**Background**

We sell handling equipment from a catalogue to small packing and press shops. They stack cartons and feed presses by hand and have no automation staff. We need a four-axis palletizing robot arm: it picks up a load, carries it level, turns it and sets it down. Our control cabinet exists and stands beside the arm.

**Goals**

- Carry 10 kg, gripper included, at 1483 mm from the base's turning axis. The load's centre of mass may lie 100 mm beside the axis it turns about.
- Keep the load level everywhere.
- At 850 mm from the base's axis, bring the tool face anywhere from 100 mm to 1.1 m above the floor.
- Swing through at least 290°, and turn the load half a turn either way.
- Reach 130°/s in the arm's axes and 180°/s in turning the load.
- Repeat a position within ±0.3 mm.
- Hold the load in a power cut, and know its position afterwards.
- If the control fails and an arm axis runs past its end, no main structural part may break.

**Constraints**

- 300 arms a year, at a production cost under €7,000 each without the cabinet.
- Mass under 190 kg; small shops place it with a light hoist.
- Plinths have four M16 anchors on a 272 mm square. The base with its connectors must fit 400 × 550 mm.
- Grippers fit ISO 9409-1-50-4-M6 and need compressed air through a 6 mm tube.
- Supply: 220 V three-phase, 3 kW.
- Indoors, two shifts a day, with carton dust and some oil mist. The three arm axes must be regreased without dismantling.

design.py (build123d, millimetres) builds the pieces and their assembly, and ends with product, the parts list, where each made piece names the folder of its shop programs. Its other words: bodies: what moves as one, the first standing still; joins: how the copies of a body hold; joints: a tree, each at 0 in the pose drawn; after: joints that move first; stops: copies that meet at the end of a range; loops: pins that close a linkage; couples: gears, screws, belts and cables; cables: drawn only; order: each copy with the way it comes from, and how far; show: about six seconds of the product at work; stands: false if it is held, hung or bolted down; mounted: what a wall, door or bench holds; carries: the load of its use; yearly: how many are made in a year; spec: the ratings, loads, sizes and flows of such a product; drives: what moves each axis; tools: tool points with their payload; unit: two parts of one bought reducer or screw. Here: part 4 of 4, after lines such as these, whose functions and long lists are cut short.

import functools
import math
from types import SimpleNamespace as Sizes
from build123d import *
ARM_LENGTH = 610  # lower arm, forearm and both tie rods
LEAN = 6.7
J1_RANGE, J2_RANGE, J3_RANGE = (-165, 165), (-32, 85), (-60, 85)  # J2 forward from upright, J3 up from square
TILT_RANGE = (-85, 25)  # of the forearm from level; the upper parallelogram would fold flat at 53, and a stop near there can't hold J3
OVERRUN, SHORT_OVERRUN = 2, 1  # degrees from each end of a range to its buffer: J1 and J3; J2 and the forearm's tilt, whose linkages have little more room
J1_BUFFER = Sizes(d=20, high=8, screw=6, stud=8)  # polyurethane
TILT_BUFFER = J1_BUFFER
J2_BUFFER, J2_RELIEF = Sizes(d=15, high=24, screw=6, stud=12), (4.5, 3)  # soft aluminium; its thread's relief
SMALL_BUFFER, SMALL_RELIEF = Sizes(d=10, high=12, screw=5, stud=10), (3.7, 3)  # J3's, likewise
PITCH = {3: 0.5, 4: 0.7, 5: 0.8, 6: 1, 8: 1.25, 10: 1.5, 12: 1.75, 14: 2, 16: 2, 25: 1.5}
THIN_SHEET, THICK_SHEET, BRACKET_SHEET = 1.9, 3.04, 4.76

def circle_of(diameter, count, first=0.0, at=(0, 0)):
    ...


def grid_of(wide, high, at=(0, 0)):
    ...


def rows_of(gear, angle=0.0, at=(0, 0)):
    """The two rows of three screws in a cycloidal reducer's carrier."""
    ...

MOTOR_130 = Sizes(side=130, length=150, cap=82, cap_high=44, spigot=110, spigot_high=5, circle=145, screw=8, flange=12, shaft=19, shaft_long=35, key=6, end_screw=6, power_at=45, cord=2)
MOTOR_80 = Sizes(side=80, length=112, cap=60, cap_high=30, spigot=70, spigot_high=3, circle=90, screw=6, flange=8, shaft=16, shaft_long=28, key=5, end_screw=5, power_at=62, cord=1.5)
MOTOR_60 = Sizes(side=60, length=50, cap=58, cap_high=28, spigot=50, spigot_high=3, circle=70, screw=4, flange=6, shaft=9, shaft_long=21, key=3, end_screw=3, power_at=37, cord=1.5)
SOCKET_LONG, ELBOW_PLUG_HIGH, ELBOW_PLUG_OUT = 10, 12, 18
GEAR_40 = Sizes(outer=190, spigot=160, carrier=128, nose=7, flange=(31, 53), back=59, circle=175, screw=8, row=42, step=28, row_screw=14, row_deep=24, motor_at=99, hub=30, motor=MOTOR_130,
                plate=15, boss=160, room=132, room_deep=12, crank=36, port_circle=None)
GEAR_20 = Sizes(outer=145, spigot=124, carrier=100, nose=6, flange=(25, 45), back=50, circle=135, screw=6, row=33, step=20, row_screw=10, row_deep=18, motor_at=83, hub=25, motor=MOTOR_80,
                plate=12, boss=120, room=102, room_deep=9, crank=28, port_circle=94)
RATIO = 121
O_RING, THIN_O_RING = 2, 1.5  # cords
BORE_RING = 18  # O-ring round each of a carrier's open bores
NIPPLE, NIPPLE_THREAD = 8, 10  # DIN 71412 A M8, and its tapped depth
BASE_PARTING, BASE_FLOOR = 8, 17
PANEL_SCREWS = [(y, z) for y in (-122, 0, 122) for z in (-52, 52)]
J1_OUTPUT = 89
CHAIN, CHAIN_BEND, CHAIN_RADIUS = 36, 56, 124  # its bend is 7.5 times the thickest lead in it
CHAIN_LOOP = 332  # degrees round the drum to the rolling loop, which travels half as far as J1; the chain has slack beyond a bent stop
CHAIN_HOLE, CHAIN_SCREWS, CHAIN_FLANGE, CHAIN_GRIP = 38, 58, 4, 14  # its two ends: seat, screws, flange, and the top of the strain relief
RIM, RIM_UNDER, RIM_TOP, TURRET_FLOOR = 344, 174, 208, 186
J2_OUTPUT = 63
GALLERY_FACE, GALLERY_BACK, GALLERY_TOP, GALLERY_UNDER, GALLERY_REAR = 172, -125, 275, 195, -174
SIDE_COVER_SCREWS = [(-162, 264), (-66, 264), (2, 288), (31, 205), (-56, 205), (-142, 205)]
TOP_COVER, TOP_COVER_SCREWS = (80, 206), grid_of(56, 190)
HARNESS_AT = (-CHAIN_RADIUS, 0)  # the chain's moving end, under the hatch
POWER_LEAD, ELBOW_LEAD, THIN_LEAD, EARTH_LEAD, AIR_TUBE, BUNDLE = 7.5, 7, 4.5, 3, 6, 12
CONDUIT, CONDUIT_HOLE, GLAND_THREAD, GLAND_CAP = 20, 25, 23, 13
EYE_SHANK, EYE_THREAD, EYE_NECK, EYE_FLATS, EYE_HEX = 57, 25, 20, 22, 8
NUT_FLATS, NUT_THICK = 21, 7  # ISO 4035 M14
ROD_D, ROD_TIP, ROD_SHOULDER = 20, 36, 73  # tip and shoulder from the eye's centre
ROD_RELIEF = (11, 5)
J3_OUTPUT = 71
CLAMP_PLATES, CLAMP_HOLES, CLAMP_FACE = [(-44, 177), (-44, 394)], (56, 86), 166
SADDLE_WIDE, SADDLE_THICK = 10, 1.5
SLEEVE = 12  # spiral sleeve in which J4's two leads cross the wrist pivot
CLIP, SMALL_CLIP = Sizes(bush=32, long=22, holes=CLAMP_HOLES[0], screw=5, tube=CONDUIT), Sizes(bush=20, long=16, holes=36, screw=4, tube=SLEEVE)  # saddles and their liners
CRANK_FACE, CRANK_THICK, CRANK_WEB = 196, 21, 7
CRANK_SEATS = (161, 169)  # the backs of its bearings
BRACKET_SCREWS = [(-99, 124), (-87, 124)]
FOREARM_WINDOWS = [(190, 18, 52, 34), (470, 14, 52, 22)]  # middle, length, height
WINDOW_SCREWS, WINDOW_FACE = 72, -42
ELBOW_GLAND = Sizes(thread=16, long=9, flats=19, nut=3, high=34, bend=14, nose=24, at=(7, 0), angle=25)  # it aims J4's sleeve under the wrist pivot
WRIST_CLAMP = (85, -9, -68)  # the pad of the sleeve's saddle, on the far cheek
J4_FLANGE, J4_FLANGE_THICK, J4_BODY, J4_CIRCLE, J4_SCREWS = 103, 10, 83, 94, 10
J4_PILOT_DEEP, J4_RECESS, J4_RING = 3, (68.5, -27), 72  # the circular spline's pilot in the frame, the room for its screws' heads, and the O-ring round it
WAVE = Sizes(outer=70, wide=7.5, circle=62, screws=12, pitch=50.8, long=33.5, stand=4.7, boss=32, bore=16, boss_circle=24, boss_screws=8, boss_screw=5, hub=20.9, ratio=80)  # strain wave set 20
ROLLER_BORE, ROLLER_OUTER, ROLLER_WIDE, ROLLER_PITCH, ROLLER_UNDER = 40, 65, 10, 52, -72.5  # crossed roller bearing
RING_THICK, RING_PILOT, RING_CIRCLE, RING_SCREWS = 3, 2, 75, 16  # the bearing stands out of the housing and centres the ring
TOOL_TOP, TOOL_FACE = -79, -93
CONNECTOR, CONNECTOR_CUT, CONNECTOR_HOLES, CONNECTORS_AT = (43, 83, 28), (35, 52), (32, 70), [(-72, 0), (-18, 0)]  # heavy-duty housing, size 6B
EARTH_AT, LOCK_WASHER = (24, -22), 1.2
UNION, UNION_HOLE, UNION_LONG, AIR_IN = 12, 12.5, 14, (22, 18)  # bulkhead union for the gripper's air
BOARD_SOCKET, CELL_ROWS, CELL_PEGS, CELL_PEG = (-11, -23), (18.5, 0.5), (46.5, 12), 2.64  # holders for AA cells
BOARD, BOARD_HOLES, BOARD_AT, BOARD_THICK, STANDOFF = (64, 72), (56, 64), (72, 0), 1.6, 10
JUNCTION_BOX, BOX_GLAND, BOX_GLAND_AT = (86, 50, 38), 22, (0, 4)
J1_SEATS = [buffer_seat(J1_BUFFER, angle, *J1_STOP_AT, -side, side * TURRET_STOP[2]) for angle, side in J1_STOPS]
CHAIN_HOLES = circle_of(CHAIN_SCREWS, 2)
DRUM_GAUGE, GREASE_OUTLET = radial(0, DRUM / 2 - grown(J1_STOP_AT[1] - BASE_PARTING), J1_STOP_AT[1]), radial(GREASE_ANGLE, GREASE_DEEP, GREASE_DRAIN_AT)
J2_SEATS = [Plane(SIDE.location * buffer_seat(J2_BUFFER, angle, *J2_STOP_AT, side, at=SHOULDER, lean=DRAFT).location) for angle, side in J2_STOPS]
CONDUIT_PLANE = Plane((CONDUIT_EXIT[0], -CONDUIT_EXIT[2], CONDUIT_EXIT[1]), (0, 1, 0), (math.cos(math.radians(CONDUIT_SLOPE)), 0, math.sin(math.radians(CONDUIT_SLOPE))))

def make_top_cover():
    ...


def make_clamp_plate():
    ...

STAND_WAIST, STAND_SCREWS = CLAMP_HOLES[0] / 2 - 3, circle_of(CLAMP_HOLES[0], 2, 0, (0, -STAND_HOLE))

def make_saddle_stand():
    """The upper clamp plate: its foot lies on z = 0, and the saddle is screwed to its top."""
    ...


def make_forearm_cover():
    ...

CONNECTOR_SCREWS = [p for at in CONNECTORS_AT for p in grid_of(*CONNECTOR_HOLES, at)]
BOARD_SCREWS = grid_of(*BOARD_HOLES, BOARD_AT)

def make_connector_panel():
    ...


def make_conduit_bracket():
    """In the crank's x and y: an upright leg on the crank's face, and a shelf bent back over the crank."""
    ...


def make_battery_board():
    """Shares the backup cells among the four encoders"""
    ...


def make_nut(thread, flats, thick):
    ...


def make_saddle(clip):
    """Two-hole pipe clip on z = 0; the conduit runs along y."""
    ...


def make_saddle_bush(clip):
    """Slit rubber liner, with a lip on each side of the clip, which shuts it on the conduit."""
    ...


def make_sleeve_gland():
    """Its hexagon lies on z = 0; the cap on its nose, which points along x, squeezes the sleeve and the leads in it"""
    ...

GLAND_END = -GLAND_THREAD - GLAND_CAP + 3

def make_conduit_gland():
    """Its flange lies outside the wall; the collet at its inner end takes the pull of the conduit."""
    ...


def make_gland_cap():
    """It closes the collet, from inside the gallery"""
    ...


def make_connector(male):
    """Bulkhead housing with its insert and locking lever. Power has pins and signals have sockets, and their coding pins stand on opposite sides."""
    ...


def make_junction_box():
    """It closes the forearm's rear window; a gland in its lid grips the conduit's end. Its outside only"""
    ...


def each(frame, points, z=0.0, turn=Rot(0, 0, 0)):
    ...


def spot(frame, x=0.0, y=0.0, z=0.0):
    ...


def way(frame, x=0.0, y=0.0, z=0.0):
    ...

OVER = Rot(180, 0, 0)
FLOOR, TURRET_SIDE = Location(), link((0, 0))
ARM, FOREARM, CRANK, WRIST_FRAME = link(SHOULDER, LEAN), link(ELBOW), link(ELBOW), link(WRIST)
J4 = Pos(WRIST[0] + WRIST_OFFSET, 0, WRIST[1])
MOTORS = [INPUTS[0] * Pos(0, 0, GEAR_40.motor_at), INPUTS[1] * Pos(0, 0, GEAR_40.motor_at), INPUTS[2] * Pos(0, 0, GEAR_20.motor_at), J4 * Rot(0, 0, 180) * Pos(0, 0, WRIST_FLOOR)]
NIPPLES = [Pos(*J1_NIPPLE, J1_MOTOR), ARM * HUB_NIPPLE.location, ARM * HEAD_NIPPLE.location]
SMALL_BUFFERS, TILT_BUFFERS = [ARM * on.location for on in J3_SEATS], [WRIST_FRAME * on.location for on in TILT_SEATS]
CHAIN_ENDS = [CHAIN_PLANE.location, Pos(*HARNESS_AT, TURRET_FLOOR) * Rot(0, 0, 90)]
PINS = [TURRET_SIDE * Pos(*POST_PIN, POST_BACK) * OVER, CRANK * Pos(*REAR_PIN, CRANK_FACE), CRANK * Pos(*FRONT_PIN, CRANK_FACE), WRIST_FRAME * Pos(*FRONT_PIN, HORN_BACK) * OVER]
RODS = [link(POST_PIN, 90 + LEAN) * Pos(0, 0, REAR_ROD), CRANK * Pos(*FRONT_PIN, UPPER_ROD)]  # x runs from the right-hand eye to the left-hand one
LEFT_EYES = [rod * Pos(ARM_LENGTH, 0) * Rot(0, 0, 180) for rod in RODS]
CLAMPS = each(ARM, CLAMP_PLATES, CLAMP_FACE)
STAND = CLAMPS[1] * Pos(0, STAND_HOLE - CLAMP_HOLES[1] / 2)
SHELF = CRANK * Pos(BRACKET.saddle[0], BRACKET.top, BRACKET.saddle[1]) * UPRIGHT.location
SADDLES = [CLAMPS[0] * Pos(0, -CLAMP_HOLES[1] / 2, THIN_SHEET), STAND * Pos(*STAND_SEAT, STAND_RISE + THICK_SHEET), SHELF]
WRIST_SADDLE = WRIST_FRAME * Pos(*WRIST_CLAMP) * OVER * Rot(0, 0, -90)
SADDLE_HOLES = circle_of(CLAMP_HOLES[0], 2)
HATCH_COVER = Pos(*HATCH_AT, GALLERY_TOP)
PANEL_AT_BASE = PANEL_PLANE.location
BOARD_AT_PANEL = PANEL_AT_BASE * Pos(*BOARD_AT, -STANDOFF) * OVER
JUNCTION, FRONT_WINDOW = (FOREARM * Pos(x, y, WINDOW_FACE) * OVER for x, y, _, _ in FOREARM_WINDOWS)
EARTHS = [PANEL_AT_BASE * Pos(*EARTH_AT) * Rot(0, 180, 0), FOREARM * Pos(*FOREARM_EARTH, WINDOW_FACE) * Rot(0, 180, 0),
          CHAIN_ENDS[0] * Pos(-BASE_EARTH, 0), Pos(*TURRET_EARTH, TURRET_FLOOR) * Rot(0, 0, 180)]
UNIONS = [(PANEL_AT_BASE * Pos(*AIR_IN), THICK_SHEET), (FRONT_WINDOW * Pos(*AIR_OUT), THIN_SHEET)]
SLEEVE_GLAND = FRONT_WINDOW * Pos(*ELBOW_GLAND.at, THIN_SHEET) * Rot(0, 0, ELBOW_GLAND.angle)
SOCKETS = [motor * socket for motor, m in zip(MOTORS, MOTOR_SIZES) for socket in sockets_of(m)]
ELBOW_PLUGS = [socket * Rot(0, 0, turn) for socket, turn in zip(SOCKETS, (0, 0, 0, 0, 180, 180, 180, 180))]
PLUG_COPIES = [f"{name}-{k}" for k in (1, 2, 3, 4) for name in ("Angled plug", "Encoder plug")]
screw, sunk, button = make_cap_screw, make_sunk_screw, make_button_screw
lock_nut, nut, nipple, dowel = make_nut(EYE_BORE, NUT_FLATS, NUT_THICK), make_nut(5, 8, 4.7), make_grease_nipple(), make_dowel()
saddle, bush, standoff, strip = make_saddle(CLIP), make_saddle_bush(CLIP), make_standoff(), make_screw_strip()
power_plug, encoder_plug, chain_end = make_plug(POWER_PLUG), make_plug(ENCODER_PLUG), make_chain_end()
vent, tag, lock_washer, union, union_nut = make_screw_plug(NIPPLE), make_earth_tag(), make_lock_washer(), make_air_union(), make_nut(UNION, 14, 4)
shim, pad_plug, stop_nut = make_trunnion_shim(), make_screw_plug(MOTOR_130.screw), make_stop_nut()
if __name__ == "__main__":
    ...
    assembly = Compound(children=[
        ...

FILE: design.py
        *[place * button(5, 10) for place in each(TURRET_SIDE, SIDE_COVER_SCREWS, GALLERY_FACE + THIN_SHEET)],  # Side cover screw
        HATCH_COVER * make_top_cover(),  # Top cover-1
        *[place * button(5, 10) for place in each(HATCH_COVER, TOP_COVER_SCREWS, THIN_SHEET)],  # Top cover screw
        CONDUIT_PLANE.location * make_conduit_gland(),  # Conduit gland-1
        CONDUIT_PLANE.location * make_gland_cap(),  # Gland cap-1
        CLAMPS[0] * make_clamp_plate(),  # Clamp plate-1
        STAND * make_saddle_stand(),  # Saddle stand-1
        *[place * button(5, 12) for place in each(CLAMPS[0] * Pos(0, CLAMP_HOLES[1] / 2), SADDLE_HOLES, THIN_SHEET) + each(STAND, STAND_SCREWS, THICK_SHEET)],  # Clamp plate screw
        *[place * saddle for place in SADDLES],  # Saddle
        *[place * bush for place in SADDLES],  # Saddle liner
        *[place * button(5, 12) for place in each(SADDLES[0], SADDLE_HOLES, SADDLE_THICK)],  # Saddle screw
        *[place * button(5, 6) for place in each(SADDLES[1], SADDLE_HOLES, SADDLE_THICK)],  # Stand screw
        *[place * button(5, 16) for place in each(SHELF, SADDLE_HOLES, SADDLE_THICK)],  # Shelf screw
        *[place * stop_nut for place in each(SHELF, SADDLE_HOLES, -BRACKET_SHEET, OVER)],  # Saddle nut
        CRANK * Pos(0, 0, CRANK_FACE) * make_conduit_bracket(),  # Conduit bracket-1
        *[place * button(4, 12) for place in each(CRANK, BRACKET_SCREWS, CRANK_FACE + BRACKET_SHEET)],  # Bracket screw
        JUNCTION * make_junction_box(),  # Junction box-1
        FRONT_WINDOW * make_forearm_cover(),  # Forearm cover-1
        SLEEVE_GLAND * make_sleeve_gland(),  # Sleeve gland-1
        FRONT_WINDOW * Pos(*ELBOW_GLAND.at) * OVER * make_nut(ELBOW_GLAND.thread, ELBOW_GLAND.flats, ELBOW_GLAND.nut),  # Sleeve gland nut-1
        WRIST_SADDLE * make_saddle(SMALL_CLIP),  # Wrist saddle-1
        WRIST_SADDLE * make_saddle_bush(SMALL_CLIP),  # Wrist saddle liner-1
        *[place * button(4, 10) for place in each(WRIST_SADDLE, circle_of(SMALL_CLIP.holes, 2), SADDLE_THICK)],  # Wrist saddle screw
        *[place * button(4, 10) for window, z in ((JUNCTION, 3), (FRONT_WINDOW, THIN_SHEET)) for place in each(window, circle_of(WINDOW_SCREWS, 2), z)],  # Window screw
        *[place * power_plug for place in ELBOW_PLUGS[::2]],  # Angled plug
        *[place * encoder_plug for place in ELBOW_PLUGS[1::2]],  # Encoder plug
        PANEL_AT_BASE * make_connector_panel(),  # Connector panel-1
        *[place * screw(5, 12) for place in each(PANEL_AT_BASE, PANEL_SCREWS, THICK_SHEET)],  # Panel screw
        PANEL_AT_BASE * Pos(*CONNECTORS_AT[0], THICK_SHEET) * make_connector(True),  # Power connector-1
        PANEL_AT_BASE * Pos(*CONNECTORS_AT[1], THICK_SHEET) * make_connector(False),  # Signal connector-1
        *[place * screw(3, 8) for place in each(PANEL_AT_BASE, CONNECTOR_SCREWS, THICK_SHEET + 4)],  # Connector screw
        *[place * tag for place in EARTHS],  # Earth tag
        *[place * Pos(0, 0, 1) * lock_washer for place in EARTHS],  # Lock washer
        EARTHS[0] * Pos(0, 0, 1 + LOCK_WASHER) * screw(5, 16),  # Earth stud-1
        *[place * Pos(0, 0, 1 + LOCK_WASHER) * screw(5, 10) for place in EARTHS[1:]],  # Earth screw
        *[place * Pos(0, 0, wall) * union for place, wall in UNIONS],  # Air union
        *[place * OVER * union_nut for place, _ in UNIONS],  # Union nut
        *[place * chain_end for place in CHAIN_ENDS],  # Chain end
        *[place * screw(5, 12) for end in CHAIN_ENDS for place in each(end, CHAIN_HOLES, CHAIN_FLANGE)],  # Chain end screw
        PANEL_AT_BASE * Pos(*EARTH_AT, THICK_SHEET) * nut,  # Earth nut-1
        *[place * standoff for place in each(PANEL_AT_BASE, BOARD_SCREWS, -STANDOFF)],  # Standoff
        *[place * button(3, 8) for place in each(PANEL_AT_BASE, BOARD_SCREWS, THICK_SHEET)],  # Standoff screw
        BOARD_AT_PANEL * make_battery_board(),  # Battery board-1
        *[place * button(3, 6) for place in each(BOARD_AT_PANEL, grid_of(*BOARD_HOLES), BOARD_THICK)],  # Board screw
    ])


# ======== The product
YELLOW, BLACK = "#dfc021 paint", "#2a2a2a paint"
IRON, CAST_ALLOY, ALLOY, SHAFT_STEEL, SHEET, PLATE = "cast iron", "aluminium A356", "aluminium 6061-T6", "alloy steel 42CrMo4", "steel DC01", "mild steel S235"
SOFT_ALLOY = "aluminium 1050-H14"
X, Y, Z = [1, 0, 0], [0, 1, 0], [0, 0, 1]
REAR, NEAR, DOWN = [-1, 0, 0], [0, -1, 0], [0, 0, -1]


def made(name, material, finish, **more):
    return {name: {"folder": name.lower().replace(" ", "_"), "material": material, "finish": finish, **more}}


def unit(bought, parts):
    """The pieces of a bought unit: name, material, finish, grams and threads."""
    return {name: {"bought": bought, "material": material, "finish": finish, "grams": grams, **({"threads": threads} if threads else {})} for name, material, finish, grams, *threads in parts}


def thread(d, start, end, male=False, **more):
    return {"male": male, "d": d, "pitch": PITCH[d], "from": list(start), "to": list(end), **more}


def motor_pieces(name, m, bought, grams):
    end = thread(m.end_screw, (0, 0, -m.shaft_long), (0, 0, 3 * m.end_screw - m.shaft_long))
    parts = [("frame", "aluminium", BLACK), ("stator", "electrical steel and copper", "copper"), ("rotor", "steel", "bright steel"), ("encoder", "plastic", "green plastic"), ("brake", "steel", "grey steel")]
    return unit(bought, [(f"{name} motor {part}", material, finish, weight, *[end] * (part == "rotor")) for (part, material, finish), weight in zip(parts, grams)])


def reducer_pieces(name, g, bought, grams):
    holes = [thread(g.row_screw, (x, y, 0), (x, y, g.row_deep)) for x, y in rows_of(g)]
    parts = [("case", "steel", "grey steel"), ("carrier", "steel", "grey steel"), ("cycloid disc", "bearing steel", "bright steel"), ("crankshaft", "steel", "bright steel"), ("bearing", "bearing steel", "ground steel"),
             ("seal", "rubber", "black rubber"), ("input gear", "steel", "bright steel")]
    return unit(bought, [(f"{name} reducer {part}", material, finish, weight, *holes * (part == "carrier")) for (part, material, finish), weight in zip(parts, grams)])


def screws(finish, **sizes):
    return {name.replace("_", " "): {"bought": size, "finish": finish} for name, size in sizes.items()}


def copies(name, *numbers):
    """Copies 1 to n, or first to last."""
    return [f"{name}-{k}" for k in range(numbers[0] if len(numbers) > 1 else 1, numbers[-1] + 1)]


def one(*names):
    return [f"{name}-1" for name in names]


def motor_fixed(name, k):
    return [f"{name} motor {part}-{k}" for part in ("frame", "stator", "encoder", "brake")[:3 if name == "Wrist" else 4]]


def gear_case(name, k):
    return [f"{name} reducer case-{k}", f"{name} reducer seal-{k}", *copies(f"{name} reducer bearing", 2 * k - 1, 2 * k)]


def gear_carrier(name, k):
    return [f"{name} reducer carrier-{k}", *copies(f"{name} reducer cycloid disc", 2 * k - 1, 2 * k), *copies(f"{name} reducer crankshaft", 2 * k - 1, 2 * k)]


def rotor(name, k):
    return [f"{name} motor rotor-{k}", f"{name} reducer input gear-{k}", f"{name} gear screw-{k}"]


PIN_COPIES, BALL_COPIES = ["Short pin-1", "Short pin-2", "Long pin-1", "Long pin-2"], ["Right rod end ball-1", "Left rod end ball-1", "Right rod end ball-2", "Left rod end ball-2"]


def pin_set(k):
    return [PIN_COPIES[k - 1], BALL_COPIES[k - 1], f"Pin washer-{k}", f"Pin screw-{k}", *copies("Pin cap screw", 4 * k - 3, 4 * k)]


def rod_set(k):
    return [f"{name}-{k}" for name in ("Tie rod", "Right rod end", "Left rod end", "Right lock nut", "Left lock nut")]


def put(names, side=None, travel=40):
    return {"put": [names] if isinstance(names, str) else names, **({"from": side, "travel": travel} if side else {})}


def group(name, *steps):
    return {"group": name, "steps": list(steps)}


def bearing(k):
    return [f"Taper bearing outer ring-{k}", f"Taper bearing inner ring-{k}"]


def geared_motor(name, k, side=NEAR):
    """The input gear is keyed and screwed to the motor on the bench."""
    return group(f"{name} motor {k}", put([*motor_fixed(name, k), f"{name} motor rotor-{k}"]), put(f"{name} motor O-ring-{k}", side), put(f"{name} reducer input gear-{k}", side), put(f"{name} gear screw-{k}", side))


def rod_steps(k):
    out, back = way(RODS[k - 1], 1), way(RODS[k - 1], -1)
    return group(f"rod {k}", put(f"Tie rod-{k}"), put(f"Right lock nut-{k}", back), put(f"Left lock nut-{k}", out), put([f"Right rod end-{k}", f"Right rod end ball-{k}"], back), put([f"Left rod end-{k}", f"Left rod end ball-{k}"], out))


def pin_steps(k):
    side, other = way(PINS[k - 1], 0, 0, 1), way(PINS[k - 1], 0, 0, -1)
    return [put(PIN_COPIES[k - 1], side, 95), put(copies("Pin cap screw", 4 * k - 3, 4 * k), side, 15), put(f"Pin washer-{k}", other, 10), put(f"Pin screw-{k}", other, 20)]


def plug_steps(*numbers):
    return [put(PLUG_COPIES[k - 1], way(SOCKETS[k - 1], 0, 0, 1), 7) for k in numbers]


def screwed_in(name, places, first=1, travel=14):
    return [put(f"{name}-{k}", way(place, z=1), travel) for k, place in enumerate(places, first)]


def buffer_piece(name, b, grams):
    return unit(f"stop buffer {b.d} x {b.high}, polyurethane 90 Shore A, stud M{b.screw} x {b.stud}", [(name, "polyurethane", YELLOW, grams, thread(b.screw, (0, 0, 0), (0, 0, -b.stud), True))])


def o_ring(name, bore, cord, grams):
    return unit(f"O-ring {bore} x {cord}, NBR", [(name, "rubber NBR", "black rubber", grams)])


def lead(diameter, *points, finish="black rubber"):
    return {"d": diameter, "finish": finish, "through": [list(p) for p in points]}

def at_plug(body, k):
    """The end of a lead in an angled plug."""
    return body, spot(ELBOW_PLUGS[k - 1], ELBOW_PLUG_OUT, 0, ELBOW_PLUG_HIGH), way(ELBOW_PLUGS[k - 1], -1)


def on(body, frame, point, heading):
    return body, spot(frame, *point), way(frame, *Vector(heading).normalized())


def chain():
    """From its fixed end through the tunnel, along the trough, up through a half turn that rolls with J1, and back under the turret to its moving end."""
    def at(body, angle, z, heading):
        return on(body, Rot(0, 0, angle), (CHAIN_RADIUS, 0, z), heading)

    low, quarter = BASE_FLOOR + CHAIN / 2 + 0.5, math.degrees(CHAIN_BEND / CHAIN_RADIUS)
    high, last = low + 2 * CHAIN_BEND, RIM_UNDER - CHAIN_BEND
    return lead(CHAIN, on("base", CHAIN_ENDS[0], (0, 0, RIM_UNDER - TURRET_FLOOR), DOWN), *[at("base", angle, low, Y) for angle in (230, 281, CHAIN_LOOP)], at("base", CHAIN_LOOP + quarter, low + CHAIN_BEND, Z),
                *[at("turret", CHAIN_LOOP + (180 + quarter - CHAIN_LOOP) * k / 2, high + (last - high) * k / 2, (0, -1, -0.2 * (k == 1))) for k in range(3)],
                ("turret", [*HARNESS_AT, RIM_UNDER], Z), finish="black plastic")


def panel_lead(diameter, start, inside, end, top, aside=0, **more):
    """From the panel to the chain's fixed end, through a whole loop that lets the panel come out 150; it leans aside of the stop's boss."""
    first, last = spot(PANEL_AT_BASE, *start, THICK_SHEET - inside), spot(CHAIN_ENDS[0], *end, CHAIN_GRIP)
    points = []
    for k in range(9):
        radius, turn, part = (top - (first if k < 4 else last)[2]) / 2, k * math.pi / 4, k * math.pi / 8
        across = (last[1] - first[1]) / 2
        points.append(on("base", Pos(last[0] - 16 + radius * math.sin(turn), first[1] + across * (1 - math.cos(part)) + aside * math.sin(part) ** 2, top - radius * (1 + math.cos(turn))), (0, 0, 0),
                         (math.cos(turn), (across * math.sin(part) + aside * math.sin(turn)) / 2 / radius, math.sin(turn))))
    return lead(diameter, ("base", first, X), *points, ("base", last, X), **more)


def from_chain(x, y):
    """Where a lead leaves the chain's moving end."""
    return "turret", [HARNESS_AT[0] + x, HARNESS_AT[1] + y, TURRET_FLOOR + CHAIN_GRIP], Z


def forearm_lead(side):
    """One of J4's two leads, from the junction box through the forearm and its elbow gland."""
    g, y = ELBOW_GLAND, side * (THIN_LEAD / 2 + 0.2)
    return lead(THIN_LEAD, on("forearm", JUNCTION, (6 * side, 0, 0), DOWN), on("forearm", FOREARM, (228 + 4 * side, 22 + 4 * side, -8 - 4 * side), X), on("forearm", FOREARM, (445, FOREARM_WINDOWS[1][1] - y, -2), X),
                on("forearm", SLEEVE_GLAND, (0, y, -g.long - 4), Z), on("forearm", SLEEVE_GLAND, (0, y, g.high - g.bend), Z), on("forearm", SLEEVE_GLAND, (g.bend, y, g.high), X))


def wrist_sleeve():
    """A flat loop beside the far trunnion, gripped at both ends; over the whole tilt it bends to no less than 10 times its leads' diameter."""
    g, high = ELBOW_GLAND, SMALL_CLIP.bush / 2
    return lead(SLEEVE, *[on("forearm", SLEEVE_GLAND, (x, 0, g.high), X) for x in (g.bend, g.nose)], on("wrist", WRIST_FRAME, (-19, -23, WRIST_CLAMP[2] - high), X),
                *[on("wrist", WRIST_SADDLE, (0, y, high), Y) for y in (-SMALL_CLIP.long / 2, SMALL_CLIP.long / 2 + 2)], finish="black plastic")


def wrist_lead(side, plug, *way_on):
    """From the sleeve's end, where the saddle holds it, to the wrist motor; it doesn't move."""
    start = on("wrist", WRIST_SADDLE, (side * (THIN_LEAD / 2 + 0.2), SMALL_CLIP.long / 2 + 2, SMALL_CLIP.bush / 2), Y)
    return lead(THIN_LEAD, start, *[on("wrist", WRIST_FRAME, point, heading) for point, heading in way_on], at_plug("wrist", plug))


def earth_lead(*points):
    return lead(EARTH_LEAD, *points, finish="green plastic")


product = {
    "name": "Four-axis palletizing robot, 10 kg",
    "yearly": 300,
    "pieces": {
        **made("Base", IRON, YELLOW), **made("Turret", IRON, YELLOW), **made("Rear post", IRON, YELLOW),
        # a heat treater brings the four A356 castings to T6 before they are machined; it is listed as no step
        **made("Lower arm", CAST_ALLOY, YELLOW), **made("Forearm", CAST_ALLOY, YELLOW), **made("Bell crank", CAST_ALLOY, YELLOW), **made("Wrist frame", CAST_ALLOY, YELLOW),
        **made("Shoulder motor plate", ALLOY, "black anodised aluminium"), **made("Elbow motor plate", ALLOY, "black anodised aluminium"),
        **made("Elbow shaft", SHAFT_STEEL, YELLOW), **made("Wrist trunnion", SHAFT_STEEL, YELLOW), **made("Bearing washer", "steel C45", "blackened steel"), **made("Crank cap", ALLOY, YELLOW),
        **made("Short pin", SHAFT_STEEL, "blackened steel"), **made("Long pin", SHAFT_STEEL, "blackened steel"), **made("Pin washer", "steel C45", "blackened steel"),
        **made("Tie rod", "steel C45", "blackened steel", threads=[thread(14, (0, 0, ROD_TIP), (0, 0, ROD_SHOULDER - ROD_RELIEF[1]), True),
                                                                  thread(14, (0, 0, ARM_LENGTH - ROD_TIP), (0, 0, ARM_LENGTH - ROD_SHOULDER + ROD_RELIEF[1]), True, hand="left")]),
        **made("Stop pin", PLATE, YELLOW), **made("Shoulder buffer", SOFT_ALLOY, YELLOW, threads=[thread(J2_BUFFER.screw, (0, 0, -J2_BUFFER.stud), (0, 0, -J2_RELIEF[1]), True)]),
        **made("Small buffer", SOFT_ALLOY, YELLOW, threads=[thread(SMALL_BUFFER.screw, (0, 0, -SMALL_BUFFER.stud), (0, 0, -SMALL_RELIEF[1]), True)]),
        **made("Wrist housing", ALLOY, YELLOW), **made("Bearing ring", "steel C45", YELLOW), **made("Clamp disc", "steel C45", "blackened steel"), **made("Tool flange", "steel C45", "blackened steel"),
        **made("Side cover", SHEET, BLACK), **made("Top cover", SHEET, BLACK), **made("Clamp plate", SHEET, BLACK), **made("Saddle stand", SHEET, BLACK), **made("Conduit bracket", PLATE, BLACK), **made("Forearm cover", SHEET, BLACK),
        **made("Connector panel", SHEET, "zinc steel"), **made("Battery board", "FR4", "green plastic"), **made("Trunnion shim", "stainless steel 304", "stainless steel"), **made("Screw strip", "steel C45", YELLOW),
        **motor_pieces("Main", MOTOR_130, "AC servo motor 130, 220 V 1.5 kW, 4.8 N m at 3000 rpm, 24 V brake, absolute encoder, sealed shaft cut to 19 x 35", (2100, 3900, 2300, 150, 1350)),
        **motor_pieces("Elbow", MOTOR_80, "AC servo motor 80, 220 V 750 W, 2.4 N m at 3000 rpm, 24 V brake, absolute encoder, sealed shaft cut to 16 x 28", (700, 1250, 850, 80, 520)),
        **motor_pieces("Wrist", MOTOR_60, "AC servo motor 60, 220 V 200 W, 0.64 N m at 3000 rpm, absolute encoder, sealed shaft cut to 9 x 21", (240, 380, 220, 60)),
        **reducer_pieces("Main", GEAR_40, "cycloidal reducer, two-stage, size 40, 121 to 1, 412 N m", (3150, 3500, 560, 240, 340, 30, 120)),
        **reducer_pieces("Elbow", GEAR_20, "cycloidal reducer, two-stage, size 20, 121 to 1, 167 N m", (1600, 1800, 290, 120, 175, 20, 70)),
        **unit("strain wave reducer, size 20 cup set, ratio 80, 34 N m, ordered with an Oldham coupling on an end-screwed hub, and output holes for M5", [
            ("Circular spline", "cast iron", "grey steel", 130), ("Flexspline", "alloy steel", "bright steel", 56), ("Wave generator", "bearing steel", "bright steel", 70),
            ("Oldham insert", "steel", "bright steel", 4), ("Oldham hub", "steel", "bright steel", 14)]),
        **unit("crossed roller bearing CRBH 4010, bore 40, outside 65, 10 wide", [("Crossed roller outer ring", "bearing steel", "ground steel", 88), ("Crossed roller inner ring", "bearing steel", "ground steel", 62)]),
        **unit("taper roller bearing 32005, 25 x 47 x 15", [("Taper bearing outer ring", "bearing steel 100Cr6", "ground steel", 36), ("Taper bearing inner ring", "bearing steel 100Cr6", "ground steel", 74)]),
        **unit("shim ring 10 x 16 x 0.5, steel, DIN 988", [("Bearing shim", "steel", "bright steel", 0.5)]),
        **unit("rotary shaft seal 30 x 47 x 7, type A, nbr", [("Pivot seal", "rubber", "black rubber", 16)]),
        **unit("rotary shaft seal 48 x 56 x 4, nbr", [("Flange seal", "rubber", "black rubber", 4)]),
        **unit("rod end SI 14, tapped M14 right-hand, waisted shank", [
            ("Right rod end", "zinc steel", "zinc steel", 122, thread(14, (EYE_SHANK, 0, 0), (EYE_SHANK - EYE_THREAD, 0, 0), hand="right")), ("Right rod end ball", "bearing steel", "chrome", 38)]),
        **unit("rod end SIL 14, tapped M14 left-hand, waisted shank", [
            ("Left rod end", "zinc steel", "zinc steel", 122, thread(14, (EYE_SHANK, 0, 0), (EYE_SHANK - EYE_THREAD, 0, 0), hand="left")), ("Left rod end ball", "bearing steel", "chrome", 38)]),
        **unit("thin nut M14, left-hand, DIN 439", [("Left lock nut", "steel", "zinc steel", 12, thread(14, (0, 0, 0), (0, 0, NUT_THICK), hand="left"))]),
        **unit("cone grease nipple H1, M8 x 1.25", [("Grease nipple", "steel", "zinc steel", 4, thread(NIPPLE, (0, 0, 0), (0, 0, -5.5), True))]),
        **o_ring("Main reducer O-ring", 157, O_RING, 2), **o_ring("Elbow reducer O-ring", 121, O_RING, 1.5), **o_ring("Carrier O-ring", BORE_RING, O_RING, 0.25),
        **o_ring("Main motor O-ring", MOTOR_130.spigot, MOTOR_130.cord, 1.4), **o_ring("Elbow motor O-ring", MOTOR_80.spigot, MOTOR_80.cord, 0.5), **o_ring("Wrist motor O-ring", MOTOR_60.spigot, MOTOR_60.cord, 0.35),
        **o_ring("Housing O-ring", J4_RING, THIN_O_RING, 0.5), **o_ring("Bearing O-ring", ROLLER_OUTER, THIN_O_RING, 0.45),
        **buffer_piece("Turret buffer", J1_BUFFER, 8), **buffer_piece("Tilt buffer", TILT_BUFFER, 8),
        **unit("two-hole pipe saddle 32 mm, stainless", [("Saddle", "stainless steel", "stainless steel", 17)]),
        **unit("slit rubber liner for a 32 mm pipe saddle, bore 19.4, to grip 20", [("Saddle liner", "rubber", "black rubber", 13)]),
        **unit("conduit gland M25 x 1.5 with inside collet, strain relief for 20 mm", [
            ("Conduit gland", "nylon", "#4a4a4a plastic", 9, thread(CONDUIT_HOLE, (0, 0, 0), (0, 0, GLAND_END), True)),
            ("Gland cap", "nylon", "#4a4a4a plastic", 4, thread(CONDUIT_HOLE, (0, 0, -GLAND_THREAD), (0, 0, 2 - GLAND_THREAD - GLAND_CAP)))]),
        **unit("two-hole pipe saddle 20 mm, stainless", [("Wrist saddle", "stainless steel", "stainless steel", 11)]),
        **unit("slit rubber liner for a 20 mm pipe saddle, bore 11.4, to grip 12", [("Wrist saddle liner", "rubber", "black rubber", 4.5)]),
        **unit("elbow cable gland, 90 degrees, M16 x 1.5, strain relief for 12 mm", [("Sleeve gland", "nylon", "black plastic", 9, thread(ELBOW_GLAND.thread, (0, 0, 0), (0, 0, -ELBOW_GLAND.long), True, pitch=1.5))]),
        **unit("lock nut for a cable gland, M16 x 1.5, 19 across flats, 3 high", [("Sleeve gland nut", "brass", "nickel", 3, thread(ELBOW_GLAND.thread, (0, 0, 0), (0, 0, ELBOW_GLAND.nut), pitch=1.5))]),
        **unit("servo power plug 18, angled, keyed, 6 pins, 630 V 14 A", [("Angled plug", "zinc", BLACK, 45)]),
        **unit("servo encoder plug 15, angled, keyed, 9 pins, 50 V 3 A", [("Encoder plug", "zinc", BLACK, 28)]),
        **unit("heavy-duty connector 6B, bulkhead, coded, 24 pins and earth, 250 V 10 A", [("Power connector", "aluminium", "grey paint", 190)]),
        **unit("heavy-duty connector 6B, bulkhead, coded, 24 sockets, 50 V 5 A", [("Signal connector", "aluminium", "grey paint", 180)]),
        **unit("die-cast junction box with terminals and a conduit gland for 20 mm, 24 ways, 400 V 10 A", [("Junction box", "aluminium", BLACK, 190)]),
        **unit("bulkhead air union, push-in for 6 mm tube at both ends, M12 x 1, 10 bar", [("Air union", "brass", "nickel", 18, thread(UNION, (0, 0, 0), (0, 0, -UNION_LONG), True, pitch=1))]),
        **unit("panel nut for a bulkhead union, M12 x 1, 14 across flats, 4 high", [("Union nut", "brass", "nickel", 2, thread(UNION, (0, 0, 0), (0, 0, 4), pitch=1))]),
        **unit("end bracket with strain relief gland, for a closed round cable chain 36, bend radius 56", [("Chain end", "nylon", "black plastic", 30)]),
        **unit("spring lock washer M5, DIN 127 B, 5.1 x 9.2 x 1.2", [("Lock washer", "zinc steel", "zinc steel", 0.36)]),
        **unit("ring terminal M5, 2.5 mm2", [("Earth tag", "copper", "tin", 1.5)]),
        **unit("hexagon standoff M3 x 10, tapped through", [("Standoff", "brass", "brass", 1.6, thread(3, (0, 0, 0), (0, 0, STANDOFF)))]),
        # Screws in the joints are class 12.9; the M14 go to 140 N m on their steel strips, and hold 2100 N m by friction.
        # All but the earth screws go in with medium thread locker, which also seals the plugs; it is listed as no join
        **screws(YELLOW, Main_carrier_screw="ISO4762 M14x45", Elbow_carrier_screw="ISO4762 M10x65", Crank_cap_screw="ISO4762 M4x10", Trunnion_screw="ISO4762 M4x12", Housing_screw="ISO4762 M4x18",
                 Ring_screw="ISO4762 M3x12", Post_screw="ISO10642 M8x45"),
        **screws("blackened steel", Main_motor_screw="ISO4762 M8x25", Main_gear_screw="ISO4762 M6x30", Turret_case_screw="ISO4762 M8x35", Shoulder_case_screw="ISO4762 M8x50", Elbow_motor_screw="ISO4762 M6x18",
                 Elbow_gear_screw="ISO4762 M5x25", Elbow_case_screw="ISO4762 M6x45", Bearing_screw="ISO10642 M8x20", Wrist_motor_screw="ISO4762 M4x12", Wave_generator_screw="ISO4762 M3x8",
                 Spline_screw="ISO4762 M3x14", Flexspline_screw="ISO4762 M5x16", Pin_cap_screw="ISO10642 M3x10", Pin_screw="ISO10642 M6x16", Side_cover_screw="ISO7380 M5x10", Top_cover_screw="ISO7380 M5x10",
                 Clamp_plate_screw="ISO7380 M5x12", Saddle_screw="ISO7380 M5x12", Shelf_screw="ISO7380 M5x16", Saddle_nut="ISO7040 M5",
                 Bracket_screw="ISO7380 M4x12", Window_screw="ISO7380 M4x10", Stand_screw="ISO7380 M5x6", Wrist_saddle_screw="ISO7380 M4x10", Stop_screw="ISO4762 M6x25"),
        **screws("zinc steel", Right_lock_nut="ISO4035 M14", Post_dowel="ISO2338 6x20", Panel_screw="ISO4762 M5x12", Connector_screw="ISO4762 M3x8", Earth_stud="ISO4762 M5x16", Earth_screw="ISO4762 M5x10", Chain_end_screw="ISO4762 M5x12",
                 Vent_plug="ISO4026 M8x8", Drain_plug="ISO4026 M16x16", Pad_plug="ISO4026 M8x8", Earth_nut="ISO4032 M5",
                 Standoff_screw="ISO7380 M3x8", Board_screw="ISO7380 M3x6"),
    },
    "bodies": {
        "base": ["Base-1", *gear_carrier("Main", 1), *copies("Main carrier screw", 6)],
        "turret": [*one("Turret", "Rear post", "Shoulder motor plate", "Side cover", "Top cover", "Conduit gland", "Gland cap", "Grease nipple", "Vent plug"), *motor_fixed("Main", 1), *motor_fixed("Main", 2), *gear_case("Main", 1), *gear_case("Main", 2),
                   *copies("Main motor O-ring", 2), *copies("Main reducer O-ring", 2), *copies("Main motor screw", 8), *copies("Turret case screw", 16), *copies("Shoulder case screw", 16), *copies("Shoulder buffer", 2), "Chain end-2", *copies("Chain end screw", 3, 4),
                   *copies("Pad plug", 4), "Earth tag-4", "Lock washer-4", "Earth screw-3", *copies("Post dowel", 2), *copies("Post screw", 2), *pin_set(1), *copies("Side cover screw", 6), *copies("Top cover screw", 4), *PLUG_COPIES[:4]],
        "lower arm": [*one("Lower arm", "Elbow shaft", "Bearing shim", "Bearing washer", "Bearing screw"), *gear_carrier("Main", 2), *copies("Main carrier screw", 7, 12), *gear_carrier("Elbow", 1), *copies("Elbow carrier screw", 6),
                      *copies("Taper bearing inner ring", 2), *one("Clamp plate", "Saddle stand"), *copies("Clamp plate screw", 4), *copies("Saddle", 2), *copies("Saddle liner", 2), *copies("Saddle screw", 2), *copies("Stand screw", 2),
                      *copies("Carrier O-ring", 4, 9), *copies("Screw strip", 3, 4), *copies("Grease nipple", 2, 3), *copies("Small buffer", 2)],
        "forearm": [*one("Forearm", "Elbow motor plate", "Elbow motor O-ring", "Elbow reducer O-ring", "Junction box", "Forearm cover", "Sleeve gland", "Sleeve gland nut"), *motor_fixed("Elbow", 1), *gear_case("Elbow", 1), "Vent plug-2",
                    "Earth tag-2", "Lock washer-2", "Earth screw-1", "Air union-2", "Union nut-2", *copies("Elbow motor screw", 4), *copies("Elbow case screw", 16), *copies("Taper bearing outer ring", 3, 4), *copies("Pivot seal", 2, 3), *copies("Window screw", 4), *PLUG_COPIES[4:6]],
        "crank": [*one("Bell crank", "Crank cap", "Pivot seal", "Conduit bracket"), *copies("Taper bearing outer ring", 2), *copies("Crank cap screw", 4), *pin_set(2), *pin_set(3), *copies("Bracket screw", 2),
                  "Saddle-3", "Saddle liner-3", *copies("Shelf screw", 2), *copies("Saddle nut", 2)],
        "wrist": [*one("Wrist frame", "Wrist motor O-ring", "Circular spline", "Wrist housing", "Crossed roller outer ring", "Bearing ring", "Flange seal", "Housing O-ring", "Bearing O-ring"), *motor_fixed("Wrist", 1), *pin_set(4), *PLUG_COPIES[6:],
                  *copies("Wrist trunnion", 2), *copies("Trunnion shim", 2), *copies("Trunnion screw", 12), *copies("Taper bearing inner ring", 3, 4), *copies("Wrist motor screw", 4), *copies("Spline screw", WAVE.screws),
                  *copies("Housing screw", J4_SCREWS), *copies("Ring screw", RING_SCREWS), *copies("Tilt buffer", 2), *one("Wrist saddle", "Wrist saddle liner"), *copies("Wrist saddle screw", 2)],
        "flange": [*one("Tool flange", "Clamp disc", "Flexspline", "Crossed roller inner ring"), *copies("Flexspline screw", WAVE.boss_screws)],
        "rear rod": rod_set(1),
        "upper rod": rod_set(2),
        "J1 rotor": rotor("Main", 1),
        "J2 rotor": rotor("Main", 2),
        "J3 rotor": rotor("Elbow", 1),
        "J4 rotor": one("Wrist motor rotor", "Wave generator", "Oldham insert", "Oldham hub", "Wave generator screw"),
    },
    "joins": [  # seals and m6 dowels are drawn at their nominal sizes, without the oversize that grips
        *[[f"Taper bearing outer ring-{k}", "Bell crank-1" if k < 3 else "Forearm-1", "press"] for k in (1, 2, 3, 4)],
        ["Pivot seal-1", "Bell crank-1", "press"], ["Pivot seal-2", "Forearm-1", "press"], ["Pivot seal-3", "Forearm-1", "press"], ["Flange seal-1", "Bearing ring-1", "press"],
        ["Post dowel-1", "Turret-1", "press"], ["Post dowel-2", "Turret-1", "press"],
        # the plugs are pushed in and then locked by their own union nuts
        *[[plug, ["Main motor frame-1", "Main motor frame-2", "Elbow motor frame-1", "Wrist motor frame-1"][k // 2], "press"] for k, plug in enumerate(PLUG_COPIES)],
    ],
    # The controller ends the ranges, keeps the tool off the floor, and the forearm between 85 degrees below and 25 above level. Buffers stand 1 or 2 degrees past
    # each of these ends; those in the wrist keep the forearm off the plugs and the upper parallelogram from its dead centre.
    # J3's range is given whole, though its lower end is open only with J2 under 25 degrees, and its upper end with J2 over 60
    # So is J2's, whose rear end is open with J3 under -7, and its front end with J3 over 0
    # The four rod ends are ball joints that work as hinges
    "joints": [
        {"name": "J1", "type": "hinge", "on": "base", "moves": "turret", "at": [0, 0, J1_OUTPUT], "axis": Z, "range": list(J1_RANGE)},
        {"name": "J2", "type": "hinge", "on": "turret", "moves": "lower arm", "at": spot(ARM, z=J2_OUTPUT), "axis": Y, "range": [end + LEAN for end in J2_RANGE], "after": {"J3": LEAN}},
        {"name": "J3", "type": "hinge", "on": "lower arm", "moves": "forearm", "at": spot(FOREARM, z=J3_OUTPUT), "axis": NEAR, "range": [end + LEAN for end in J3_RANGE], "after": {"J2": 40 + LEAN}},
        {"name": "crank pivot", "type": "hinge", "on": "lower arm", "moves": "crank", "at": spot(CRANK, z=CRANK_SEATS[0]), "axis": Y},
        {"name": "wrist pivot", "type": "hinge", "on": "forearm", "moves": "wrist", "at": spot(WRIST_FRAME), "axis": Y},
        {"name": "post pin", "type": "hinge", "on": "turret", "moves": "rear rod", "at": spot(RODS[0]), "axis": Y},
        {"name": "front pin", "type": "hinge", "on": "crank", "moves": "upper rod", "at": spot(RODS[1]), "axis": Y},
        {"name": "J4", "type": "hinge", "on": "wrist", "moves": "flange", "at": spot(J4, z=ROLLER_UNDER), "axis": Z, "range": [-360, 360]},
        *[{"name": f"J{k} motor", "type": "hinge", "on": body, "moves": f"J{k} rotor", "at": spot(motor), "axis": way(motor, z=1)} for k, body, motor in zip((1, 2, 3, 4), ("turret", "turret", "forearm", "wrist"), MOTORS)],
    ],
    "stops": [{"joint": joint, "at": end + zero + side * overrun, "between": [link_copy, f"{buffer}-{k}"]}
              for joint, ends, zero, overrun, link_copy, buffer in (("J1", J1_RANGE, 0, OVERRUN, "Turret-1", "Turret buffer"), ("J2", J2_RANGE, LEAN, SHORT_OVERRUN, "Lower arm-1", "Shoulder buffer"),
                                                                    ("J3", J3_RANGE, LEAN, OVERRUN, "Forearm-1", "Small buffer"), ("wrist pivot", TILT_RANGE, 0, SHORT_OVERRUN, "Forearm-1", "Tilt buffer"))
              for k, end, side in zip((1, 2), ends, (-1, 1))],
    "loops": [{"between": ["rear rod", "crank"], "at": spot(LEFT_EYES[0]), "axis": Y}, {"between": ["upper rod", "wrist"], "at": spot(LEFT_EYES[1]), "axis": Y}],
    "couples": [
        {"follows": "J1 motor", "drive": "J1", "ratio": -RATIO, "between": ["Main reducer input gear-1", "Main reducer crankshaft-1"], "unit": True},
        {"follows": "J2 motor", "drive": "J2", "ratio": RATIO, "between": ["Main reducer input gear-2", "Main reducer crankshaft-3"], "unit": True},
        {"follows": "J3 motor", "drive": "J3", "ratio": RATIO, "between": ["Elbow reducer input gear-1", "Elbow reducer crankshaft-1"], "unit": True},
        {"follows": "J4 motor", "drive": "J4", "ratio": -WAVE.ratio, "between": ["Wave generator-1", "Flexspline-1"], "unit": True},
    ],
    "drives": [  # the reducers' ratings, which are under what the motors give through them
        {"joint": "J1", "by": ["Main motor stator-1", "Main motor rotor-1"], "rated": 412, "peak": 1029, "speed": 148, "brake": True},
        {"joint": "J2", "by": ["Main motor stator-2", "Main motor rotor-2"], "rated": 412, "peak": 1029, "speed": 148, "brake": True},
        {"joint": "J3", "by": ["Elbow motor stator-1", "Elbow motor rotor-1"], "rated": 167, "peak": 412, "speed": 148, "brake": True},
        {"joint": "J4", "by": ["Wrist motor stator-1", "Wrist motor rotor-1"], "rated": 34, "peak": 74, "speed": 222, "brake": False},
    ],
    "tools": [{"on": "Tool flange-1", "at": spot(J4, z=TOOL_FACE), "payload_kg": 10}],
    # Rails, all from the control cabinet, which holds the mains fuses, and whose stop circuit cuts the drives and the brakes' 24 V:
    #   motor phases, 220 V three-phase from one drive each, at the power connector: J1 and J2 7 A on two pins a phase, J3 4 A, J4 1.5 A;
    #     each drive guards its motor against overload, and limits it to the reducer's peak: 15.5, 7 and 3 A, for under a second;
    #   brakes, 24 V from the brake relays, at the power connector: J1 and J2 0.8 A, J3 0.45 A; they share each motor's power lead;
    #   encoders, 5 V 0.15 A each with an RS-485 pair to its drive, at the signal connector; 3.6 V 0.2 mA from the battery board keeps their count;
    #   protective earth, from the power connector to the panel's stud, to a screw each on a bare spot of base, turret and forearm and, in each power lead, to the motor's frame.
    # The harness has no joint from the connectors to the plugs of J1 and J2, each with a power and an encoder lead, and to the junction box on the forearm,
    # from which J3 and J4 have theirs. Through J1 it lies in a closed cable chain, gripped at both ends; with its ends off, it draws out through the panel's opening.
    # The gripper's air, 6 bar in a 6 mm tube, runs uncut from the union on the panel to the one on the forearm's cover; its valve is outside the robot.
    # The conduit, 16 inside, is gripped by a gland at each end and by its three saddles. Nine single cores of 1.7, two encoder leads and the air tube fill 40 % of it.
    # J4's two leads cross the wrist pivot in a sleeve, which an elbow gland grips on the forearm and a lined saddle on the wrist.
    # Chain, conduit and sleeved bundles are each drawn as one cable
    "cables": [
        chain(),
        panel_lead(POWER_LEAD, (CONNECTORS_AT[0][0] - 6, -16), 18, (-9, -6), 130), panel_lead(POWER_LEAD, (CONNECTORS_AT[0][0] - 6, -7), 18, (-10, 3), 121), panel_lead(ELBOW_LEAD, (CONNECTORS_AT[0][0] + 8, -4), 18, (-2, 9), 119),
        lead(BUNDLE - 1, on("base", PANEL_AT_BASE, (CONNECTORS_AT[1][0], -16, THICK_SHEET - 18), DOWN), ("base", [-234, -24, 72], [0, -0.9, 0.44]), ("base", [-236, -92, 108], NEAR),
             ("base", [-240, -131, 69], DOWN), ("base", [-244, -92, 30], Y), on("base", CHAIN_ENDS[0], (3, -5, CHAIN_GRIP), DOWN)),
        panel_lead(AIR_TUBE, AIR_IN, UNION_LONG, (12, 4), 132, -16, finish="blue plastic"),
        lead(AIR_TUBE, on("forearm", JUNCTION, (0, 8, 0), DOWN), on("forearm", FOREARM, (226, 8, -12), X), on("forearm", FOREARM, (432, 14, -10), X),
             on("forearm", UNIONS[1][0], (0, 0, THIN_SHEET - UNION_LONG), Z), finish="blue plastic"),
        earth_lead(on("base", PANEL_AT_BASE, (CONNECTORS_AT[0][0] + 8, -19, THICK_SHEET - 18), DOWN), on("base", PANEL_AT_BASE, (-20, -30, -30), X), on("base", EARTHS[0], (0, 16, 1), DOWN)),
        earth_lead(on("base", EARTHS[0], (0, 16, 1), Z), ("base", [-250, 10, 30], [0.3, 0.95, 0]), ("base", [-246, 96, 30], [0.5, 0.85, 0]), ("base", [-212, 84, 36], NEAR), on("base", EARTHS[2], (0, 16, 1), DOWN)),
        earth_lead(on("base", EARTHS[2], (0, 16, 1), Z), ("base", [-222, -4, 50], [0, -0.8, -0.6]), on("base", CHAIN_ENDS[0], (-2, -13, CHAIN_GRIP), DOWN)),
        earth_lead(from_chain(-12, -2), ("turret", [-130, 24, 216], Y), on("turret", EARTHS[3], (0, 16, 1), DOWN)),
        earth_lead(on("forearm", JUNCTION, (JUNCTION_BOX[0] / 2 - 14, -14, 20), X), on("forearm", EARTHS[1], (0, 16, 1), DOWN)),
        lead(4, on("base", PANEL_AT_BASE, (CONNECTORS_AT[1][0], 16, THICK_SHEET - 18), DOWN), on("base", PANEL_AT_BASE, (18, 2, -42), X), on("base", BOARD_AT_PANEL, (*BOARD_SOCKET, BOARD_THICK + 7), DOWN)),
        lead(POWER_LEAD, from_chain(10, 2), ("turret", [-108, 38, 229], [0.3, 0.95, 0]), ("turret", [-72, 82, 233], X), at_plug("turret", 1)),
        lead(THIN_LEAD, from_chain(3, 11), ("turret", [-100, 64, 247], [0.8, 0.5, 0.3]), ("turret", [-70, 74, 305], Z), at_plug("turret", 2)),
        lead(POWER_LEAD, from_chain(-4, 6), ("turret", [-126, 48, 238], Y), ("turret", [-90, 92, 243], X), ("turret", [-35, 92, 266], [0.75, 0, 0.65]), ("turret", [35, 88, 340], [0.7, 0, 0.7]), at_plug("turret", 3)),
        lead(THIN_LEAD, from_chain(-11, 8), ("turret", [-126, 52, 251], [0.4, 0.9, 0]), ("turret", [-92, 80, 252], X), ("turret", [-50, 88, 285], [0.5, 0, 0.85]), ("turret", [30, 150, 380], [0.7, 0.6, 0.3]), at_plug("turret", 4)),
        lead(BUNDLE, from_chain(0, -8), ("turret", [-123, -48, 238], NEAR), ("turret", [-112, -112, 234], [0.5, -0.85, -0.1]), on("turret", CONDUIT_PLANE.location, (0, 0, -GLAND_THREAD - GLAND_CAP - 20), Z),
             on("turret", CONDUIT_PLANE.location, (0, 0, -GLAND_THREAD - GLAND_CAP), Z)),
        lead(CONDUIT, on("turret", CONDUIT_PLANE.location, (0, 0, -GLAND_THREAD - GLAND_CAP), Z), on("turret", CONDUIT_PLANE.location, (0, 0, 12), Z),
             ("turret", [122, -166, 272], [1, -0.15, 0]), ("turret", [198, -169, 267], X), ("turret", [257, -171, 333], Z), ("turret", [229, -178, 408], [-0.62, -0.1, 0.78]),
             on("lower arm", ARM, (-8, 52, 184), (-0.6, 0.8, 0)), on("lower arm", SADDLES[0], (0, -14, CLIP.bush / 2), Y), on("lower arm", SADDLES[0], (0, 20, CLIP.bush / 2), Y), on("lower arm", SADDLES[1], (0, -14, CLIP.bush / 2), Y), on("lower arm", SADDLES[1], (0, 14, CLIP.bush / 2), Y),
             on("crank", CRANK, (-59, -50, 243), (-0.5, 0.85, 0.2)), on("crank", CRANK, (-105, 80, 260), (0, 1, 0)), on("crank", CRANK, (-89, 168, 228), (0.3, 0.62, -0.72)),
             on("crank", SHELF, (0, -14, CLIP.bush / 2), Y), on("crank", SHELF, (0, 14, CLIP.bush / 2), Y),
             on("crank", CRANK, (-66, 192, 60), (0.25, -0.2, -0.95)), on("crank", CRANK, (-25, 138, -10), (0.52, -0.66, -0.54)), on("forearm", FOREARM, (42, 68, -66), (0.5, -0.62, -0.6)),
             on("forearm", FOREARM, (68, 20, -155), (0, -0.25, -0.97)), on("forearm", FOREARM, (128, 10, -220), X), on("forearm", JUNCTION, (*BOX_GLAND_AT, JUNCTION_BOX[2] + 78), DOWN), on("forearm", JUNCTION, (*BOX_GLAND_AT, JUNCTION_BOX[2] + BOX_GLAND), DOWN)),
        lead(ELBOW_LEAD, on("forearm", JUNCTION, (13.5 - JUNCTION_BOX[0] / 2, 12, 22), REAR), at_plug("forearm", 5)),
        lead(THIN_LEAD, on("forearm", JUNCTION, (13.5 - JUNCTION_BOX[0] / 2, -4, 28), REAR), at_plug("forearm", 6)),
        forearm_lead(-1), forearm_lead(1), wrist_sleeve(),
        wrist_lead(1, 7, ((113, 11, -69), (0, 0.9, 0.42)), ((94, 27, -50), (-0.93, -0.1, 0.35))),
        wrist_lead(-1, 8, ((121, 17, -68), (0, 0.95, 0.3)), ((94, 47, -48), (-0.92, 0.15, 0.35))),
    ],
    "order": [
        put("Base-1"), put("Drain plug-1", way(GREASE_OUTLET.location, z=1), 20), put(copies("Carrier O-ring", 3), Z, 100),
        group("J1 stop", put("Stop pin-1"), *screwed_in("Turret buffer", [on.location for on in J1_SEATS])), put("@J1 stop", Z, 100), put("Stop screw-1", REAR, 120),
        {"put": ["Chain end-1"], "path": [[-32, 0, 0], [0, 0, 25], [-120, 0, 0]]}, put(copies("Chain end screw", 2), REAR, 120), put("Earth tag-3", REAR, 120), put("Lock washer-3", REAR, 120), put("Earth screw-2", REAR, 120),
        group("turret", put("Turret-1"), put(copies("Post dowel", 2), Z, 15), put("Grease nipple-1", Z, 15), put("Chain end-2", Z, 110), put(copies("Chain end screw", 3, 4), Z, 110), put(copies("Pad plug", 4), DOWN, 20),
              group("J1 reducer", put([*gear_case("Main", 1), *gear_carrier("Main", 1)]), put("Main reducer O-ring-1", Z, 15)), put("@J1 reducer", DOWN), put(copies("Turret case screw", 16), DOWN)),
        put("@turret", Z, 100), put(copies("Screw strip", 2), DOWN, 75), put(copies("Main carrier screw", 6), DOWN, 50),
        geared_motor("Main", 1, DOWN), {"put": ["@Main motor 1"], "path": [[0, 0, 37], [-21, 0, 0], [0, 0, 360]]}, {"put": copies("Main motor screw", 3), "path": [[0, 0, 168], [-260, 0, 0]]},
        {"put": ["Main motor screw-4"], "path": [[0, 0, 168], [0, 14, 0], [-260, 0, 0]]}, put("Earth tag-4", Z, 100), put("Lock washer-4", Z, 100), put("Earth screw-3", Z, 100),
        group("J2 reducer", put([*gear_case("Main", 2), *gear_carrier("Main", 2)]), put("Main reducer O-ring-2", Y, 15)), put("@J2 reducer", Y, 90),
        put("Shoulder motor plate-1", Y), put(copies("Shoulder case screw", 16), Y, 60), put("Vent plug-1", Z, 10), *screwed_in("Shoulder buffer", [on.location for on in J2_SEATS]),
        geared_motor("Main", 2), put("@Main motor 2", Y, 80), put(copies("Main motor screw", 5, 8), Y, 30),
        group("lower arm", put("Lower arm-1"), *screwed_in("Grease nipple", NIPPLES[1:], 2), *screwed_in("Small buffer", SMALL_BUFFERS), put(copies("Carrier O-ring", 4, 9), Y, 10)),  # grease holds the O-rings
        put("@lower arm", NEAR), put(copies("Screw strip", 3, 4), NEAR), put(copies("Main carrier screw", 7, 12), NEAR, 60),
        group("forearm", put("Forearm-1"), put(bearing(3), NEAR), put(bearing(4), Y), put("Pivot seal-2", NEAR, 15), put("Pivot seal-3", Y, 15),
              group("J3 reducer", put([*gear_case("Elbow", 1), *gear_carrier("Elbow", 1)]), put("Elbow reducer O-ring-1", Y, 15)), put("@J3 reducer", Y, 120),
              group("J3 plate", put("Elbow motor plate-1"), put("Vent plug-2", Y, 10)), put("@J3 plate", Y, 80), put(copies("Elbow case screw", 16), Y, 110),
              geared_motor("Elbow", 1), put("@Elbow motor 1", Y, 80), put(copies("Elbow motor screw", 4), Y, 25)),
        put("@forearm", Y, 20), put("Elbow shaft-1", NEAR), put(copies("Elbow carrier screw", 6), NEAR, 80),
        group("crank", put("Bell crank-1"), put(bearing(1), Y), put(bearing(2), NEAR), put("Pivot seal-1", Y, 15)), put("@crank", NEAR, 60),
        put("Bearing shim-1", NEAR), put("Bearing washer-1", NEAR), put("Bearing screw-1", NEAR), put("Crank cap-1", NEAR, 15), put(copies("Crank cap screw", 4), NEAR, 20),

        group("wrist", put("Wrist frame-1"), *screwed_in("Tilt buffer", TILT_BUFFERS),
              group("J4 output", put("Wrist housing-1"), put(one("Crossed roller outer ring", "Crossed roller inner ring"), DOWN, 20), put("Bearing O-ring-1", DOWN, 10), put("Bearing ring-1", DOWN, 10), put(copies("Ring screw", RING_SCREWS), DOWN, 15),
                    put("Flange seal-1", DOWN, 10), put("Tool flange-1", DOWN, 25), put("Clamp disc-1", Z), put(one("Circular spline", "Flexspline"), Z), put(copies("Spline screw", WAVE.screws), Z, 20),
                    put(copies("Flexspline screw", WAVE.boss_screws), Z, 45), put("Housing O-ring-1", Z, 10)),
              put("@J4 output", DOWN, 25), put(copies("Housing screw", J4_SCREWS), DOWN, 25),
              group("J4 motor", put([*motor_fixed("Wrist", 1), "Wrist motor rotor-1"]), put("Wrist motor O-ring-1", DOWN), put(one("Wave generator", "Oldham insert", "Oldham hub"), DOWN), put("Wave generator screw-1", DOWN, 15)),
              {"put": ["@J4 motor"], "path": [[0, 0, 58], [0, 120, 0]]},
              {"put": copies("Wrist motor screw", 4), "path": [[0, 0, 90], [0, 100, 0]]}),  # tightened crosswise while the motor turns slowly, so that it centres on the gear
        put("@wrist", X, 90), put("Trunnion shim-1", NEAR), put("Trunnion shim-2", Y), put("Wrist trunnion-1", NEAR, 60), put("Wrist trunnion-2", Y, 60), put(copies("Trunnion screw", 6), NEAR, 20), put(copies("Trunnion screw", 7, 12), Y, 20),
        put("Rear post-1", Z, 15), {"put": copies("Post screw", 2), "path": [[0, 0, 52], [0, -60, 0]]},
        rod_steps(1), put("@rod 1", [-0.993, 0, -0.117], 80), *pin_steps(1), *pin_steps(2),
        rod_steps(2), put("@rod 2", Z, 60), *pin_steps(3), *pin_steps(4),
        {"put": ["Angled plug-1"], "path": [[0, 6, 0], [0, 0, 20], [0, -6, 0], [0, 0, 200]]}, *plug_steps(*range(2, 9)),
        put("Conduit gland-1", way(CONDUIT_PLANE.location, z=1), 40), {"put": ["Gland cap-1"], "path": [way(CONDUIT_PLANE.location, z=-12), [0, -50, 0]]},
        put("Top cover-1", Z, 15), put(copies("Top cover screw", 4), Z, 15),
        put("Side cover-1", NEAR, 10), put(copies("Side cover screw", 6), NEAR, 15),
        put(one("Clamp plate", "Saddle stand"), NEAR, 10), put(copies("Clamp plate screw", 4), NEAR, 15), put(copies("Saddle liner", 2), NEAR, 10), put(copies("Saddle", 2), NEAR),
        put(copies("Saddle screw", 2) + copies("Stand screw", 2), NEAR, 15),
        group("bracket", put("Conduit bracket-1"), put("Saddle liner-3", Z, 10), put("Saddle-3", Z), put(copies("Shelf screw", 2), Z, 15), put(copies("Saddle nut", 2), DOWN, 12)),
        put("@bracket", NEAR, 70), put(copies("Bracket screw", 2), NEAR, 15),
        put("Junction box-1", Y, 10), put("Earth tag-2", Y, 10), put("Lock washer-2", Y, 10), put("Earth screw-1", Y, 15),
        group("forearm cover", put("Forearm cover-1"), put("Air union-2", Y, 20), put("Union nut-2", NEAR, 20), put("Sleeve gland-1", Y, 15), put("Sleeve gland nut-1", NEAR, 20)),
        put("@forearm cover", Y, 20), put(copies("Window screw", 4), Y, 15), put("Wrist saddle liner-1", Y, 10), put("Wrist saddle-1", Y, 30), put(copies("Wrist saddle screw", 2), Y, 15),
        group("panel", put("Connector panel-1"), put(one("Power connector", "Signal connector"), REAR, 25), put(copies("Connector screw", 8), REAR, 12), put("Earth tag-1", X, 10), put("Lock washer-1", X, 10), put("Earth stud-1", X, 20),
              put("Air union-1", REAR, 20), put("Union nut-1", X, 20),
              put("Earth nut-1", REAR, 15), put(copies("Standoff", 4), X, 10), put(copies("Standoff screw", 4), REAR, 12), put("Battery board-1", X, 10), put(copies("Board screw", 4), X, 10)),
        put("@panel", REAR, 50), put(copies("Panel screw", 6), REAR, 15),
    ],
    "show": [
        {"move": {"J2": 50, "J3": 0}, "seconds": 1.1},
        {"move": {"J2": 15, "J3": 20}, "seconds": 0.8},
        {"move": {"J1": 100, "J4": 180}, "seconds": 1.1},
        {"move": {"J2": 65, "J3": 30}, "seconds": 1},
        {"move": {"J2": 10, "J3": -10}, "seconds": 0.8},
        {"move": {"J1": 0, "J2": 0, "J3": 0, "J4": 0}, "seconds": 1.2},
    ],
    "stands": False,
    "mounted": ["Base-1"],
    "carries": [{"on": ["Tool flange-1"], "newtons": 98}],
    "spec": {"grams": 165000, "volts": 220, "watts": 3000, "mates": [["Tool flange-1", "PCD 50"]]},
}
